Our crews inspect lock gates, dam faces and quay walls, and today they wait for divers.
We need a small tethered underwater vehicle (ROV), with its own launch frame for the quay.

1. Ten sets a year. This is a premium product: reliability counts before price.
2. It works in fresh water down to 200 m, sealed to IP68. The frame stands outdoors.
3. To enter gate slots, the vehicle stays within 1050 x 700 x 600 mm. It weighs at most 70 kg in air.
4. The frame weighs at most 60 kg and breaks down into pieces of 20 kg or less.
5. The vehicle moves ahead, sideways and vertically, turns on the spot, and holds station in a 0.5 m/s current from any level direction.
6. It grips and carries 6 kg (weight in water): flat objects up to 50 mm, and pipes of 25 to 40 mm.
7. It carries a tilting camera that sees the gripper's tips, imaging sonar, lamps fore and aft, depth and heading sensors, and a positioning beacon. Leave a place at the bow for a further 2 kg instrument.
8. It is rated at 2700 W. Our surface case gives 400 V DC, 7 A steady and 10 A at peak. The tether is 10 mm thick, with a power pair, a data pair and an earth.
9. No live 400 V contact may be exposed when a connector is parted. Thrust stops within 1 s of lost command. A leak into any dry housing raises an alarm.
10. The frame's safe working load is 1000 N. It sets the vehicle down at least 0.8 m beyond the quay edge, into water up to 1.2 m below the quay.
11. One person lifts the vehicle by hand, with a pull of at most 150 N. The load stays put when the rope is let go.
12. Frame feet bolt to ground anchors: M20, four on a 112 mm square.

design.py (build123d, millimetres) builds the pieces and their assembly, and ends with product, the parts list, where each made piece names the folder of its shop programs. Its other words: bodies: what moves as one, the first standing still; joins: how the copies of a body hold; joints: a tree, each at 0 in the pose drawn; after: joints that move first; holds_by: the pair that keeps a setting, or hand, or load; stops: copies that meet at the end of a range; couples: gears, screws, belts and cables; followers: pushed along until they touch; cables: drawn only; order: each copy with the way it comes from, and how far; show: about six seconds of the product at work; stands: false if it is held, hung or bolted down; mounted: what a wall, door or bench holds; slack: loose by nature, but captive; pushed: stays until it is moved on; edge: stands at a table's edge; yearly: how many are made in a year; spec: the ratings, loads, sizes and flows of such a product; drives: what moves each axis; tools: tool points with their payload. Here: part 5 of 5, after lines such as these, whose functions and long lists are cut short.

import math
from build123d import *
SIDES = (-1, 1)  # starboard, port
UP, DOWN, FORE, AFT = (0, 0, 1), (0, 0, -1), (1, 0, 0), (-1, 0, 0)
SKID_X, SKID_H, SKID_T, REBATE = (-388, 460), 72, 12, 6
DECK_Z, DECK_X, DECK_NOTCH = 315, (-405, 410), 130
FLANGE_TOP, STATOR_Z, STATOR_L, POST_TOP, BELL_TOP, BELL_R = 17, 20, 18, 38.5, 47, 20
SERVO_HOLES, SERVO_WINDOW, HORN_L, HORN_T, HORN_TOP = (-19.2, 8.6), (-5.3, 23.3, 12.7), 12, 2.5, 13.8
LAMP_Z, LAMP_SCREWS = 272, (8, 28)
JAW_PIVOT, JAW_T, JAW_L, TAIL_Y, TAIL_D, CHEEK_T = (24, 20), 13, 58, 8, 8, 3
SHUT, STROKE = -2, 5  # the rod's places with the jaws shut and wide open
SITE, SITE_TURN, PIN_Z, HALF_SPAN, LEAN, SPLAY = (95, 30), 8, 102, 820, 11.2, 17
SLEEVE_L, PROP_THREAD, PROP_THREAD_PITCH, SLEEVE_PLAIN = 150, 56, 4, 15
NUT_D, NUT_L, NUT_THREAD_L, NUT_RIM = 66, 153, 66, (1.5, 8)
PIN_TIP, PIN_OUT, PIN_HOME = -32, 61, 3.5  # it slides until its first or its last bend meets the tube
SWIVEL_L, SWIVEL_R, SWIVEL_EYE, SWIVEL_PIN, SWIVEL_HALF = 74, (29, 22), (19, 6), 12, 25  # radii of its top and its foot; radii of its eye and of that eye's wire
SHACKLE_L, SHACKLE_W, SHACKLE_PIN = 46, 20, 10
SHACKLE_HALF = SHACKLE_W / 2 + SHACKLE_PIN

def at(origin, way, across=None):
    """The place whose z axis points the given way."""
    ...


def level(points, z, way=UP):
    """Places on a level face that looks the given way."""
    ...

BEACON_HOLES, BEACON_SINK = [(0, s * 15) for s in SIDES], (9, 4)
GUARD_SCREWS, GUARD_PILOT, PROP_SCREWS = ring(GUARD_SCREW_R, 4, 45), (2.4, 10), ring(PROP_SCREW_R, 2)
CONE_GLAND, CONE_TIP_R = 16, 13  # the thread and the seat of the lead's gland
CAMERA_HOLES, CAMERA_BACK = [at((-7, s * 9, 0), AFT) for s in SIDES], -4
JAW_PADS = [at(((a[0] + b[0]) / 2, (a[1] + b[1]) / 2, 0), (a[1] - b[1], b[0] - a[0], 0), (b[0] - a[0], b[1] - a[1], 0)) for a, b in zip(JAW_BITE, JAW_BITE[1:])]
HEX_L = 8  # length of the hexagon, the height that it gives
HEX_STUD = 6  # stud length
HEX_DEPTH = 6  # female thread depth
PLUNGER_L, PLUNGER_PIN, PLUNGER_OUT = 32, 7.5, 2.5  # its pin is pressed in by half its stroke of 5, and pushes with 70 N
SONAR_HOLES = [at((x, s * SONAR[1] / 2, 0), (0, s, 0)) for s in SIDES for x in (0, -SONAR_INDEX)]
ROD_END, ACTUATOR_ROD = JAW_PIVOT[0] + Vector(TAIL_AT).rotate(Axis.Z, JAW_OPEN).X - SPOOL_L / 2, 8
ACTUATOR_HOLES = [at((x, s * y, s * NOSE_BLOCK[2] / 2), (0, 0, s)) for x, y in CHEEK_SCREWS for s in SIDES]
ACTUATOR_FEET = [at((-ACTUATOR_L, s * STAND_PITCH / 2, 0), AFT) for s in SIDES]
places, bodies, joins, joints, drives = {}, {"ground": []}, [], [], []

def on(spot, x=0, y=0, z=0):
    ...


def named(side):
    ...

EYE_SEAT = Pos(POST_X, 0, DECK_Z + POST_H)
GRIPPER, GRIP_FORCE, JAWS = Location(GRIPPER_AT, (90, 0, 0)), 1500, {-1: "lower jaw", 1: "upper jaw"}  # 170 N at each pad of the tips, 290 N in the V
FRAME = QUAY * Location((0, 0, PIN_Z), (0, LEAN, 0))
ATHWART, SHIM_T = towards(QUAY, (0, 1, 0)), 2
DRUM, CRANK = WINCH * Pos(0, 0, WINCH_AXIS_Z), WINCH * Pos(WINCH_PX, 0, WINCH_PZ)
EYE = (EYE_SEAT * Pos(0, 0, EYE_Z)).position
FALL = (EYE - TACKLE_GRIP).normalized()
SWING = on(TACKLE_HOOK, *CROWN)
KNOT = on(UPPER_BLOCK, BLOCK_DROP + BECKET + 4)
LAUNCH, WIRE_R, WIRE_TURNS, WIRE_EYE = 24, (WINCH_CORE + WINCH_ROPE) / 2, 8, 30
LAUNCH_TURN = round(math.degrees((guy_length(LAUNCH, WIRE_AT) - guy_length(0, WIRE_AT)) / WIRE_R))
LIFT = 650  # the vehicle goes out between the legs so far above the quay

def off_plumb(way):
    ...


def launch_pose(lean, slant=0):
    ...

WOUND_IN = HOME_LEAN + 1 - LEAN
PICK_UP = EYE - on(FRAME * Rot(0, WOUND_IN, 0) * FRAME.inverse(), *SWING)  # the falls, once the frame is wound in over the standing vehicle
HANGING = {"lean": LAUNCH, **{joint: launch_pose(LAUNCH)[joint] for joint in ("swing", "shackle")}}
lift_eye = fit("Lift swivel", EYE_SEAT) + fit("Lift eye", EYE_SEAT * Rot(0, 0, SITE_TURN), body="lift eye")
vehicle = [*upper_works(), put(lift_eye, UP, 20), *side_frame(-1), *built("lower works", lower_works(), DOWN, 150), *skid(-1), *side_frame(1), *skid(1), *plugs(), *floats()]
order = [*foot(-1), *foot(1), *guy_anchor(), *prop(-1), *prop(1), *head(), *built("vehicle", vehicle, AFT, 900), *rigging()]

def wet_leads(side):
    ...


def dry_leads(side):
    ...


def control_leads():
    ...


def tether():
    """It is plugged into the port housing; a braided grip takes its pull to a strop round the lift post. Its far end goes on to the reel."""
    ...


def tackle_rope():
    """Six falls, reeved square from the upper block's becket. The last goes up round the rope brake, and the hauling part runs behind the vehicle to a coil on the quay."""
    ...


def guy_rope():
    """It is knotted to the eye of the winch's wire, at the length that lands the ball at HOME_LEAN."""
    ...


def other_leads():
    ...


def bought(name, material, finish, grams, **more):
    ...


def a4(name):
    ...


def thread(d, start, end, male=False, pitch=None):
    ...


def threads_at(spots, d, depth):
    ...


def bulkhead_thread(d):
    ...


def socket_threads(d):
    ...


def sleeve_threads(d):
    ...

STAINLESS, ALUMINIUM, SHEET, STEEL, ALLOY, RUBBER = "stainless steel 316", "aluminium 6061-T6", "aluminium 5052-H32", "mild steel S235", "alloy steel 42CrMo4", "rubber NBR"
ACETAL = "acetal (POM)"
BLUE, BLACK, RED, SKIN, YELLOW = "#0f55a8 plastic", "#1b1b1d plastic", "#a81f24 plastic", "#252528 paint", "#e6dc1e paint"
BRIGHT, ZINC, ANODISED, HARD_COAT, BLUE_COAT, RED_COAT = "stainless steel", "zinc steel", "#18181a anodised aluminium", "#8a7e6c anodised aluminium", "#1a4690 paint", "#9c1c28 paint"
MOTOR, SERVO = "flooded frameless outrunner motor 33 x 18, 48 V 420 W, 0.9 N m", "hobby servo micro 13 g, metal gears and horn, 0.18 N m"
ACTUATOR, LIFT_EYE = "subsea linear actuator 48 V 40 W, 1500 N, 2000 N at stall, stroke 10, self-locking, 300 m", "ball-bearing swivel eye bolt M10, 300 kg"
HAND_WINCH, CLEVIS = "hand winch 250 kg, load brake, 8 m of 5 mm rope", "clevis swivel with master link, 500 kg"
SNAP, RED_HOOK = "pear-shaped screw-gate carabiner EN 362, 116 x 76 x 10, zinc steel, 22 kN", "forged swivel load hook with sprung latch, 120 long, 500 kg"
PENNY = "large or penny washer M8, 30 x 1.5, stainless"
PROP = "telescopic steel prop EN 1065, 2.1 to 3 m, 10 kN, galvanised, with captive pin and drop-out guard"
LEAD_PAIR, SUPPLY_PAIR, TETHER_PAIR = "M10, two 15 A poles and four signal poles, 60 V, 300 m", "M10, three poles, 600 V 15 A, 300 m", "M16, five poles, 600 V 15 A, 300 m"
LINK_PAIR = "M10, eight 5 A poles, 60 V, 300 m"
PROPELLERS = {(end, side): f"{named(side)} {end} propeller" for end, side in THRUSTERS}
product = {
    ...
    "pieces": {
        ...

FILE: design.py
        "Short rod": a4("ROD M8x110"),
        "Long rod": a4("ROD M8x180"),
        "Flange bolt": a4("ISO4017 M10x30"),
        "Flange nut": a4("ISO7040 M10"),
        "Winch bolt": a4("ISO4017 M8x12"),
        "Hinge bolt": a4("ISO4017 M16x70"),
        "Hinge nut": a4("ISO7040 M16"),
        "Head bolt": a4("ISO4017 M10x16"),
        "Power O-ring": {"bought": "ORING 88x3", "material": RUBBER},
        "Control O-ring": {"bought": "ORING 118x3", "material": RUBBER},
        "Dome O-ring": {"bought": "ORING 110x3", "material": RUBBER},
        "Pod O-ring": {"bought": "ORING 32x2", "material": RUBBER},
        "Inner face ring": {"bought": "ORING 18x1.5", "material": RUBBER},
        "Outer face ring": {"bought": "ORING 33x1.5", "material": RUBBER},
        "Frame washer": a4("ISO7089 M6"),
        "Beacon washer": a4("ISO7089 M8"),
        "Float washer": bought(PENNY, STAINLESS, BRIGHT, 8),
        "Hinge washer": bought("ptfe washer M16, 17 x 30 x 2", "PTFE", "white plastic", 2),
        "Pivot sleeve": bought("plain spacer sleeve 3 x 5 x 3, brass", "brass", "brass", 0.3),
        "Standoff": bought("male-female hexagon standoff M3 x 8 + 6, 5.5 across flats, brass", "brass", "brass", 1.78,
                           threads=[thread(3, (0, 0, -0.75), (0, 0, -HEX_STUD), True), thread(3, (0, 0, HEX_L), (0, 0, HEX_L - HEX_DEPTH))]),
        "Thruster bush": bought("flanged plain bush for running in water, 6 x 8 x 6.5, flange 14 x 1.5, PV 5 MPa m/s", "carbon-filled PEEK", BLACK, 0.4),
        "Thrust washer": bought("lapped ceramic thrust washer 6.1 x 14 x 1", "alumina ceramic", "white plastic", 0.5),
        "Penetrator": bought("subsea cable gland M16 with face seal, cable 5 to 9 mm, 1000 m", ALUMINIUM, "aluminium", 24, threads=[bulkhead_thread(CONE_GLAND)]),
        "Lead socket": bought(f"subsea bulkhead socket {LEAD_PAIR}", STAINLESS, BRIGHT, 24, threads=socket_threads(10)),
        "Lead plug": bought(f"subsea cable plug for a socket {LEAD_PAIR}", ACETAL, BLACK, 14, threads=sleeve_threads(10)),
        "Link socket": bought(f"subsea bulkhead socket {LINK_PAIR}", STAINLESS, BRIGHT, 24, threads=socket_threads(10)),
        "Link plug": bought(f"subsea cable plug for a socket {LINK_PAIR}", ACETAL, BLACK, 14, threads=sleeve_threads(10)),
        "Supply socket": bought(f"subsea bulkhead outlet, female, {SUPPLY_PAIR}", STAINLESS, BRIGHT, 24, threads=socket_threads(10)),
        "Supply plug": bought(f"subsea cable plug, male, for an outlet {SUPPLY_PAIR}", ACETAL, RED, 14, threads=sleeve_threads(10)),
        "Supply coupler": bought(f"subsea cable coupler, female, for an inlet {SUPPLY_PAIR}", ACETAL, RED, 14, threads=sleeve_threads(10)),
        "Supply inlet": bought(f"subsea bulkhead inlet, male, {SUPPLY_PAIR}", STAINLESS, BRIGHT, 24, threads=socket_threads(10)),
        "Tether socket": bought(f"subsea bulkhead inlet, male, {TETHER_PAIR}", STAINLESS, BRIGHT, 55, threads=socket_threads(16)),
        "Tether plug": bought(f"subsea cable coupler, female, for an inlet {TETHER_PAIR}", ACETAL, RED, 28, threads=sleeve_threads(16)),
        "Leak probe": bought("self-adhesive leak probe with a sponge tip, on a twin lead with a JST GH plug", "FR4", "#d8c36a plastic", 1),
        "Earth spring": bought("canted-coil contact spring 2.4 x 280, wire 0.3, tin-plated, 100 A", "phosphor bronze", "tin", 2.5, flexible=True),
        "Blank plug": bought("blanking plug M16 with face seal", ALUMINIUM, ANODISED, 22, threads=[bulkhead_thread(16)]),
        "Relief valve": bought("pressure relief valve and vacuum test port M10 with face seal, opens at 0.7 bar", ALUMINIUM, ANODISED, 12, threads=[bulkhead_thread(10)]),
        "Depth sensor": bought("depth sensor M10, 30 bar, I2C, 5 V", ALUMINIUM, "#a3241f paint", 11, threads=[bulkhead_thread(10)]),
        "Thruster stator": bought(MOTOR, "copper and electrical steel in epoxy", "#2f6b3a plastic", 75),
        "Thruster rotor": bought(MOTOR, "coated steel and magnets", "blackened steel", 95, threads=[thread(3, (x, y, BELL_TOP), (x, y, BELL_TOP - 5)) for x, y in PROP_SCREWS]),
        "Speed controller": bought("potted sensorless speed controller 48 V 15 A, RS-485, with bullet sockets for the phases and a keyed four-pole plug, 15 A, for supply and bus", "epoxy", "#30343a plastic", 70),
        "Converter": bought("full-brick isolated DC converter 400 V to 48 V, 2000 W", "aluminium and epoxy", "#30343a plastic", 260),
        "Bleed resistor": bought("axial power resistor 100k, 3 W, 500 V, 12 x 5", "alumina ceramic", "grey plastic", 1),
        "Fuse block": bought("covered fuse block with a 6.3 x 32 fuse, 8 A 500 V DC", "PBT-GF30", BLACK, 14),
        "Heat pad": bought("self-adhesive thermal gap pad with slip film, 1 thick, 3 W/m K, cut 313 x 72", "silicone", "grey rubber", 60),
        "Spring plunger": bought("spring plunger M16 x 32, acetal pin, stroke 5, 45 to 98 N, with locking patch", "mild steel", "blackened steel", 32,
                                 threads=[thread(16, (0, 0, -PLUNGER_OUT - PLUNGER_L), (0, 0, -PLUNGER_OUT), True)]),
        "Lead potting": bought("marine potting epoxy, two-part", "epoxy", BLACK, 0.9),
        "Computer": bought("single-board computer 5 V 8 W with inertial unit and compass", "FR4", "green plastic", 70),
        "Modem": bought("two-wire Ethernet tether modem 5 V 2 W", "FR4", "#1d4f9c plastic", 35),
        "Ethernet switch": bought("Ethernet switch module 100BASE-TX, 5 V 1 W", "FR4", "#1d4f9c plastic", 15),
        "Servo case": bought(SERVO, "PA6-GF30", BLACK, 12.7),
        "Servo output": bought(SERVO, "brass", "brass", 2.5, threads=threads_at([Pos(-HORN_L, 0, HORN_TOP)], 2, HORN_T)),
        "Camera": bought("low-light camera module 1080p, 130 degree lens, 5 V 1 W", "FR4", BLACK, 14, threads=[thread(2, (CAMERA_BACK, s * 9, 0), (CAMERA_BACK + 5, s * 9, 0)) for s in SIDES]),
        "Dome": bought("optical dome 104 x 5 with flange 126, 300 m", "acrylic", "clear", 125),
        "Lamp": bought("subsea LED lamp 48 V 15 W, 1500 lm, 300 m", ALUMINIUM, "#55524a paint", 210,
                       threads=[thread(4, (-x, 0, DECK_Z - LAMP_Z), (-x, 0, DECK_Z - LAMP_Z - 13)) for x in LAMP_SCREWS]),
        "Sonar": bought("multibeam imaging sonar 750 kHz, 100BASE-TX, 48 V 25 W, 300 m", ALUMINIUM, ANODISED, 1150, threads=threads_at(SONAR_HOLES, 6, 15)),
        "Beacon": bought("acoustic positioning beacon 48 V 5 W, 300 m", ALUMINIUM, ANODISED, 300, threads=threads_at(level(BEACON_HOLES, 0, DOWN), 4, 8)),
        "Gripper actuator": bought(ACTUATOR, ALUMINIUM, ANODISED, 470, threads=threads_at(ACTUATOR_HOLES, 4, 9) + threads_at(ACTUATOR_FEET, 6, 12)),
        "Gripper rod": bought(ACTUATOR, STAINLESS, BRIGHT, 22, threads=threads_at([at((ROD_END, 0, 0), FORE)], 4, 13)),
        "Band": bought("worm-drive band clamp 20 x 0.8, black coated", STAINLESS, "#26262a paint", 60, flexible=True),
        "Cable tie": bought("UV-black cable tie, 7.6 wide", "PA6", BLACK, 3),
        "Small clip": bought("nylon P-clip 5 mm, 10 wide, M4, black", "PA6", BLACK, 0.6, flexible=True),
        "Large clip": bought("nylon P-clip 7.5 mm, 10 wide, M4, black", "PA6", BLACK, 0.7, flexible=True),
        "Lift swivel": bought(LIFT_EYE, STAINLESS, BRIGHT, 50, threads=[thread(10, (0, 0, 0), (0, 0, -17), True)]),
        "Lift eye": bought(LIFT_EYE, STAINLESS, BRIGHT, 95),
        "Head swivel": bought(CLEVIS, ALLOY, RED_COAT, 930, threads=threads_at([at((0, -SWIVEL_HALF, 0), (0, -1, 0))], SWIVEL_PIN, 13.5)),
        "Master link": bought(CLEVIS, ALLOY, RED_COAT, 370),
        "Swivel pin": bought("clevis screw pin M12 x 40 with pull ring", ALLOY, RED_COAT, 65, threads=[thread(SWIVEL_PIN, (0, 0, -25), (0, 0, -2 * SWIVEL_HALF), True)]),
        "Snap hook": bought(SNAP, ALLOY, ZINC, 140),
        "Snap gate": bought(SNAP, ALLOY, ZINC, 45),
        "Rope brake": bought("rope brake with one-way drum and jammer, rope 7 to 9 mm, 250 kg", ALUMINIUM, "#6b625c paint", 950),
        "Upper block": bought("double rope block with becket, rope 8 mm, 400 kg", ALUMINIUM, RED_COAT, 250),
        "Lower block": bought("triple rope block, rope 8 mm, 400 kg", ALUMINIUM, RED_COAT, 300),
        "Load hook": bought(RED_HOOK, ALLOY, RED_COAT, 370),
        "Load gate": bought(RED_HOOK, ALLOY, RED_COAT, 4),
        "Shackle": bought("D-shackle 10 mm, 600 kg", STAINLESS, BRIGHT, 105, threads=threads_at([at((0, -SHACKLE_HALF, 0), (0, -1, 0))], SHACKLE_PIN, SHACKLE_PIN)),
        "Shackle pin": bought("shackle screw pin M10 x 40", STAINLESS, BRIGHT, 32, threads=[thread(SHACKLE_PIN, (0, 0, -28), (0, 0, -2 * SHACKLE_HALF), True)]),
        "End plate": bought(PROP, STEEL, ZINC, 515),
        "Outer tube": bought(PROP, STEEL, ZINC, 3990),
        "Inner tube": bought(PROP, STEEL, ZINC, 4970),
        "Prop sleeve": bought(PROP, STEEL, ZINC, 810, threads=[thread(PROP_THREAD, (0, 0, SLEEVE_L), (0, 0, SLEEVE_PLAIN), True, PROP_THREAD_PITCH)]),

        "Prop nut": bought(PROP, STEEL, ZINC, 1120, threads=[thread(PROP_THREAD, (0, 0, 0), (0, 0, NUT_THREAD_L), False, PROP_THREAD_PITCH)]),
        "Nut handle": bought(PROP, STEEL, ZINC, 93),
        "Prop pin": bought(PROP, "structural steel S355", ZINC, 260),
        "Winch frame": bought(HAND_WINCH, STEEL, ZINC, 622),
        "Winch cover": bought(HAND_WINCH, "polypropylene", "black plastic", 23),
        "Winch drum": bought(HAND_WINCH, STEEL, ZINC, 1083),
        "Winch crank": bought(HAND_WINCH, STEEL, "blackened steel", 810),
        "Wire stop": bought("winch rope stop ball 80, hard rubber, clamp-on, for 5 mm wire, 1000 kg", "rubber NR", "black rubber", 320),
    },
    "bodies": bodies,
    # The screws of the launch frame, the thrusters, the spool, the lift post and the lift eye go in with thread locker.
    "joins": joins,
    # The props telescope by 1 m, pin and nut, but only while the feet are loose; anchored, the frame is one body
    "joints": [
        {"name": "guy", "type": "hinge", "on": "ground", "moves": "guy drum", "at": tuple(DRUM.position), "axis": tuple(ATHWART), "holds_by": ["Winch frame-1", "Winch drum-1"]},
        {"name": "guy crank", "type": "hinge", "on": "ground", "moves": "guy crank", "at": tuple(CRANK.position), "axis": tuple(ATHWART), "holds_by": ["Winch frame-1", "Winch crank-1"]},  # geared 3:1 to the drum inside the winch
        {"name": "lean", "type": "hinge", "on": "ground", "moves": "frame", "at": tuple(on(FRAME, y=-HALF_SPAN)), "axis": tuple(ATHWART), "range": [-90 - LEAN, 90 - LEAN],
         "after": {"hoist": -700, "swing": -50}},  # unloaded, it swings down to the level both ways; the winch works it outward from HOME_LEAN, where the wire's ball lands
        {"name": "swing", "type": "hinge", "on": "frame", "moves": "upper tackle", "at": tuple(SWING), "axis": tuple(ATHWART), "slack": True},
        # The lower block hangs loose in the bights of its rope, and runs along the straight falls: aslant while the vehicle stands on the quay, plumb once it hangs.
        {"name": "hoist", "type": "slide", "on": "upper tackle", "moves": "lower tackle", "at": tuple(KNOT), "axis": tuple(FALL), "slack": True, "range": [-700, 1500],
         "after": HANGING},  # hauled with 130 N; the rope brake leaves 10 N in the hand that lowers it, and its jammer holds the rope at any height
        {"name": "shackle", "type": "hinge", "on": "lower tackle", "moves": "lift eye", "at": tuple(EYE), "axis": tuple(ATHWART), "slack": True},
        {"name": "yaw", "type": "hinge", "on": "lift eye", "moves": "vehicle", "at": tuple(EYE_SEAT.position), "axis": UP, "after": {"hoist": -300, **HANGING}},  # on the hook; unhooked, it swims free
        *joints,
    ],
    "stops": [{"joint": f"{named(s)} pin", "at": end, "between": [f"Prop pin-{k}", f"Inner tube-{k}"]} for k, s in enumerate(SIDES, 1) for end in (0, PIN_OUT)],
    "followers": [{"joint": JAWS[s], "between": [f"Jaw-{k + 1}", "Spool-1"], "pushed": True} for k, s in enumerate(SIDES)],
    "couples": [{"follows": "lean", "drive": "guy", "ratio": LAUNCH / LAUNCH_TURN, "cable": True}],  # the mean over a launch
    "drives": drives,
    "tools": [{"on": "Gripper actuator-1", "at": tuple(on(GRIPPER, JAW_PIVOT[0] + JAW_PADS[0].position.X)), "payload_kg": 6}],
    # 400 V DC, 7 A, 10 A at peak: surface case (13 A breaker, contactor, ground-fault trip, latching stop button) > tether > its plug > port housing, and by the supply link > starboard housing;
    # in each, an 8 A fuse > 2000 W converter with a bleed resistor across its input. Every connector half that can be live when parted is female: the tether's end, the port housing's outlet and the link's starboard end.
    # The earth core of tether and link ends on a screw of its own in each power cap; two contact springs, dry inside the O-rings, bond tube and nose to it.
    # 48 V, 27 A a side, 41 A at peak: converter > 6 mm2 leads > 85 A screw terminals of the power board > for each of three speed controllers (8.8 A, 12.6 A at peak) a 15 A fuse, a 16 A plug,
    # a bulkhead socket and a lead of two 1.5 mm2 cores and an RS-485 pair > gland > keyed plug on the controller > three phases to its stator.
    # 48 V, 2.8 A: each power board > 5 A fuse > link lead > control board > for each lamp, sonar, beacon and gripper a fast 2 A fuse, a bulkhead socket and a lead.
    # 5 V, 2.7 A: a diode and a hold-up capacitor > converter on the control board > computer, modem, Ethernet switch, camera, tilt servo, depth sensor and microcontroller.
    # Data: tether pair > port link > modem > Ethernet switch > computer > microcontroller > RS-485 to the speed controllers, pulses to lamps, gripper and servo.
    # Every signal that goes into the water bears 48 V: the bus has a 60 V fail-safe transceiver, bias and two surge diodes, the others 4k7 and a zener diode. Computer, bus and beacon each have a UART.
    # Leaks: a probe in each housing > its board's plug, from the power housings on by the link lead > three inputs of the microcontroller > an alarm at the surface.
    # Pictures: the sonar's two pairs > Ethernet switch; the camera's ribbon > computer.
    # The stop button opens the contactor and so cuts every drive; the microcontroller zeroes thrust 0.5 s after the last command, and caps it so that the surface case gives no more than 7 A, 10 A at peak.
    "cables": [*tether(), *tackle_rope(), *guy_rope(), *other_leads(), *control_leads(), *[c for s in SIDES for c in wet_leads(s) + dry_leads(s)]],
    "order": order,
    "show": [{"move": {**launch_pose(WOUND_IN, off_plumb(PICK_UP)), "hoist": round(PICK_UP.length - (EYE - SWING).length) - 6}, "seconds": 1},
             {"move": {**launch_pose(WOUND_IN), "hoist": -LIFT}, "seconds": 1.2},
             {"move": launch_pose(LAUNCH), "seconds": 1.6},
             {"move": {"hoist": 100, "camera tilt": 50}, "seconds": 1.2},
             {"light": True, "seconds": 0.2},
             {"move": {**{name: 1440 * side for (_, side), name in PROPELLERS.items()}, "yaw": -35, "camera tilt": -40, "grip": STROKE}, "seconds": 1.6, "steady": True},
             {"move": {**{name: 2520 * side for (_, side), name in PROPELLERS.items()}, "yaw": 0, "hoist": 300, "camera tilt": 0, "grip": SHUT}, "seconds": 1.2, "steady": True}],
    "stands": False,
    "mounted": ["Foot plate-1", "Foot plate-2", "Foot plate-3"],  # by the site's M20 ground anchors
    "edge": [1, 0, SKID_X[1] + 10],
    "spec": {"grams": 112000, "volts": 400, "watts": 2700, "ip": 68,
             "loads": [{"on": "Head lug-1", "newtons": 1000, "way": DOWN}],  # safe working load of the frame
             "work": [{"drive": "grip", "by": "motor", "out": JAWS[1], "travel": 27, "newtons": 9000, "rated": GRIP_FORCE}]},
}
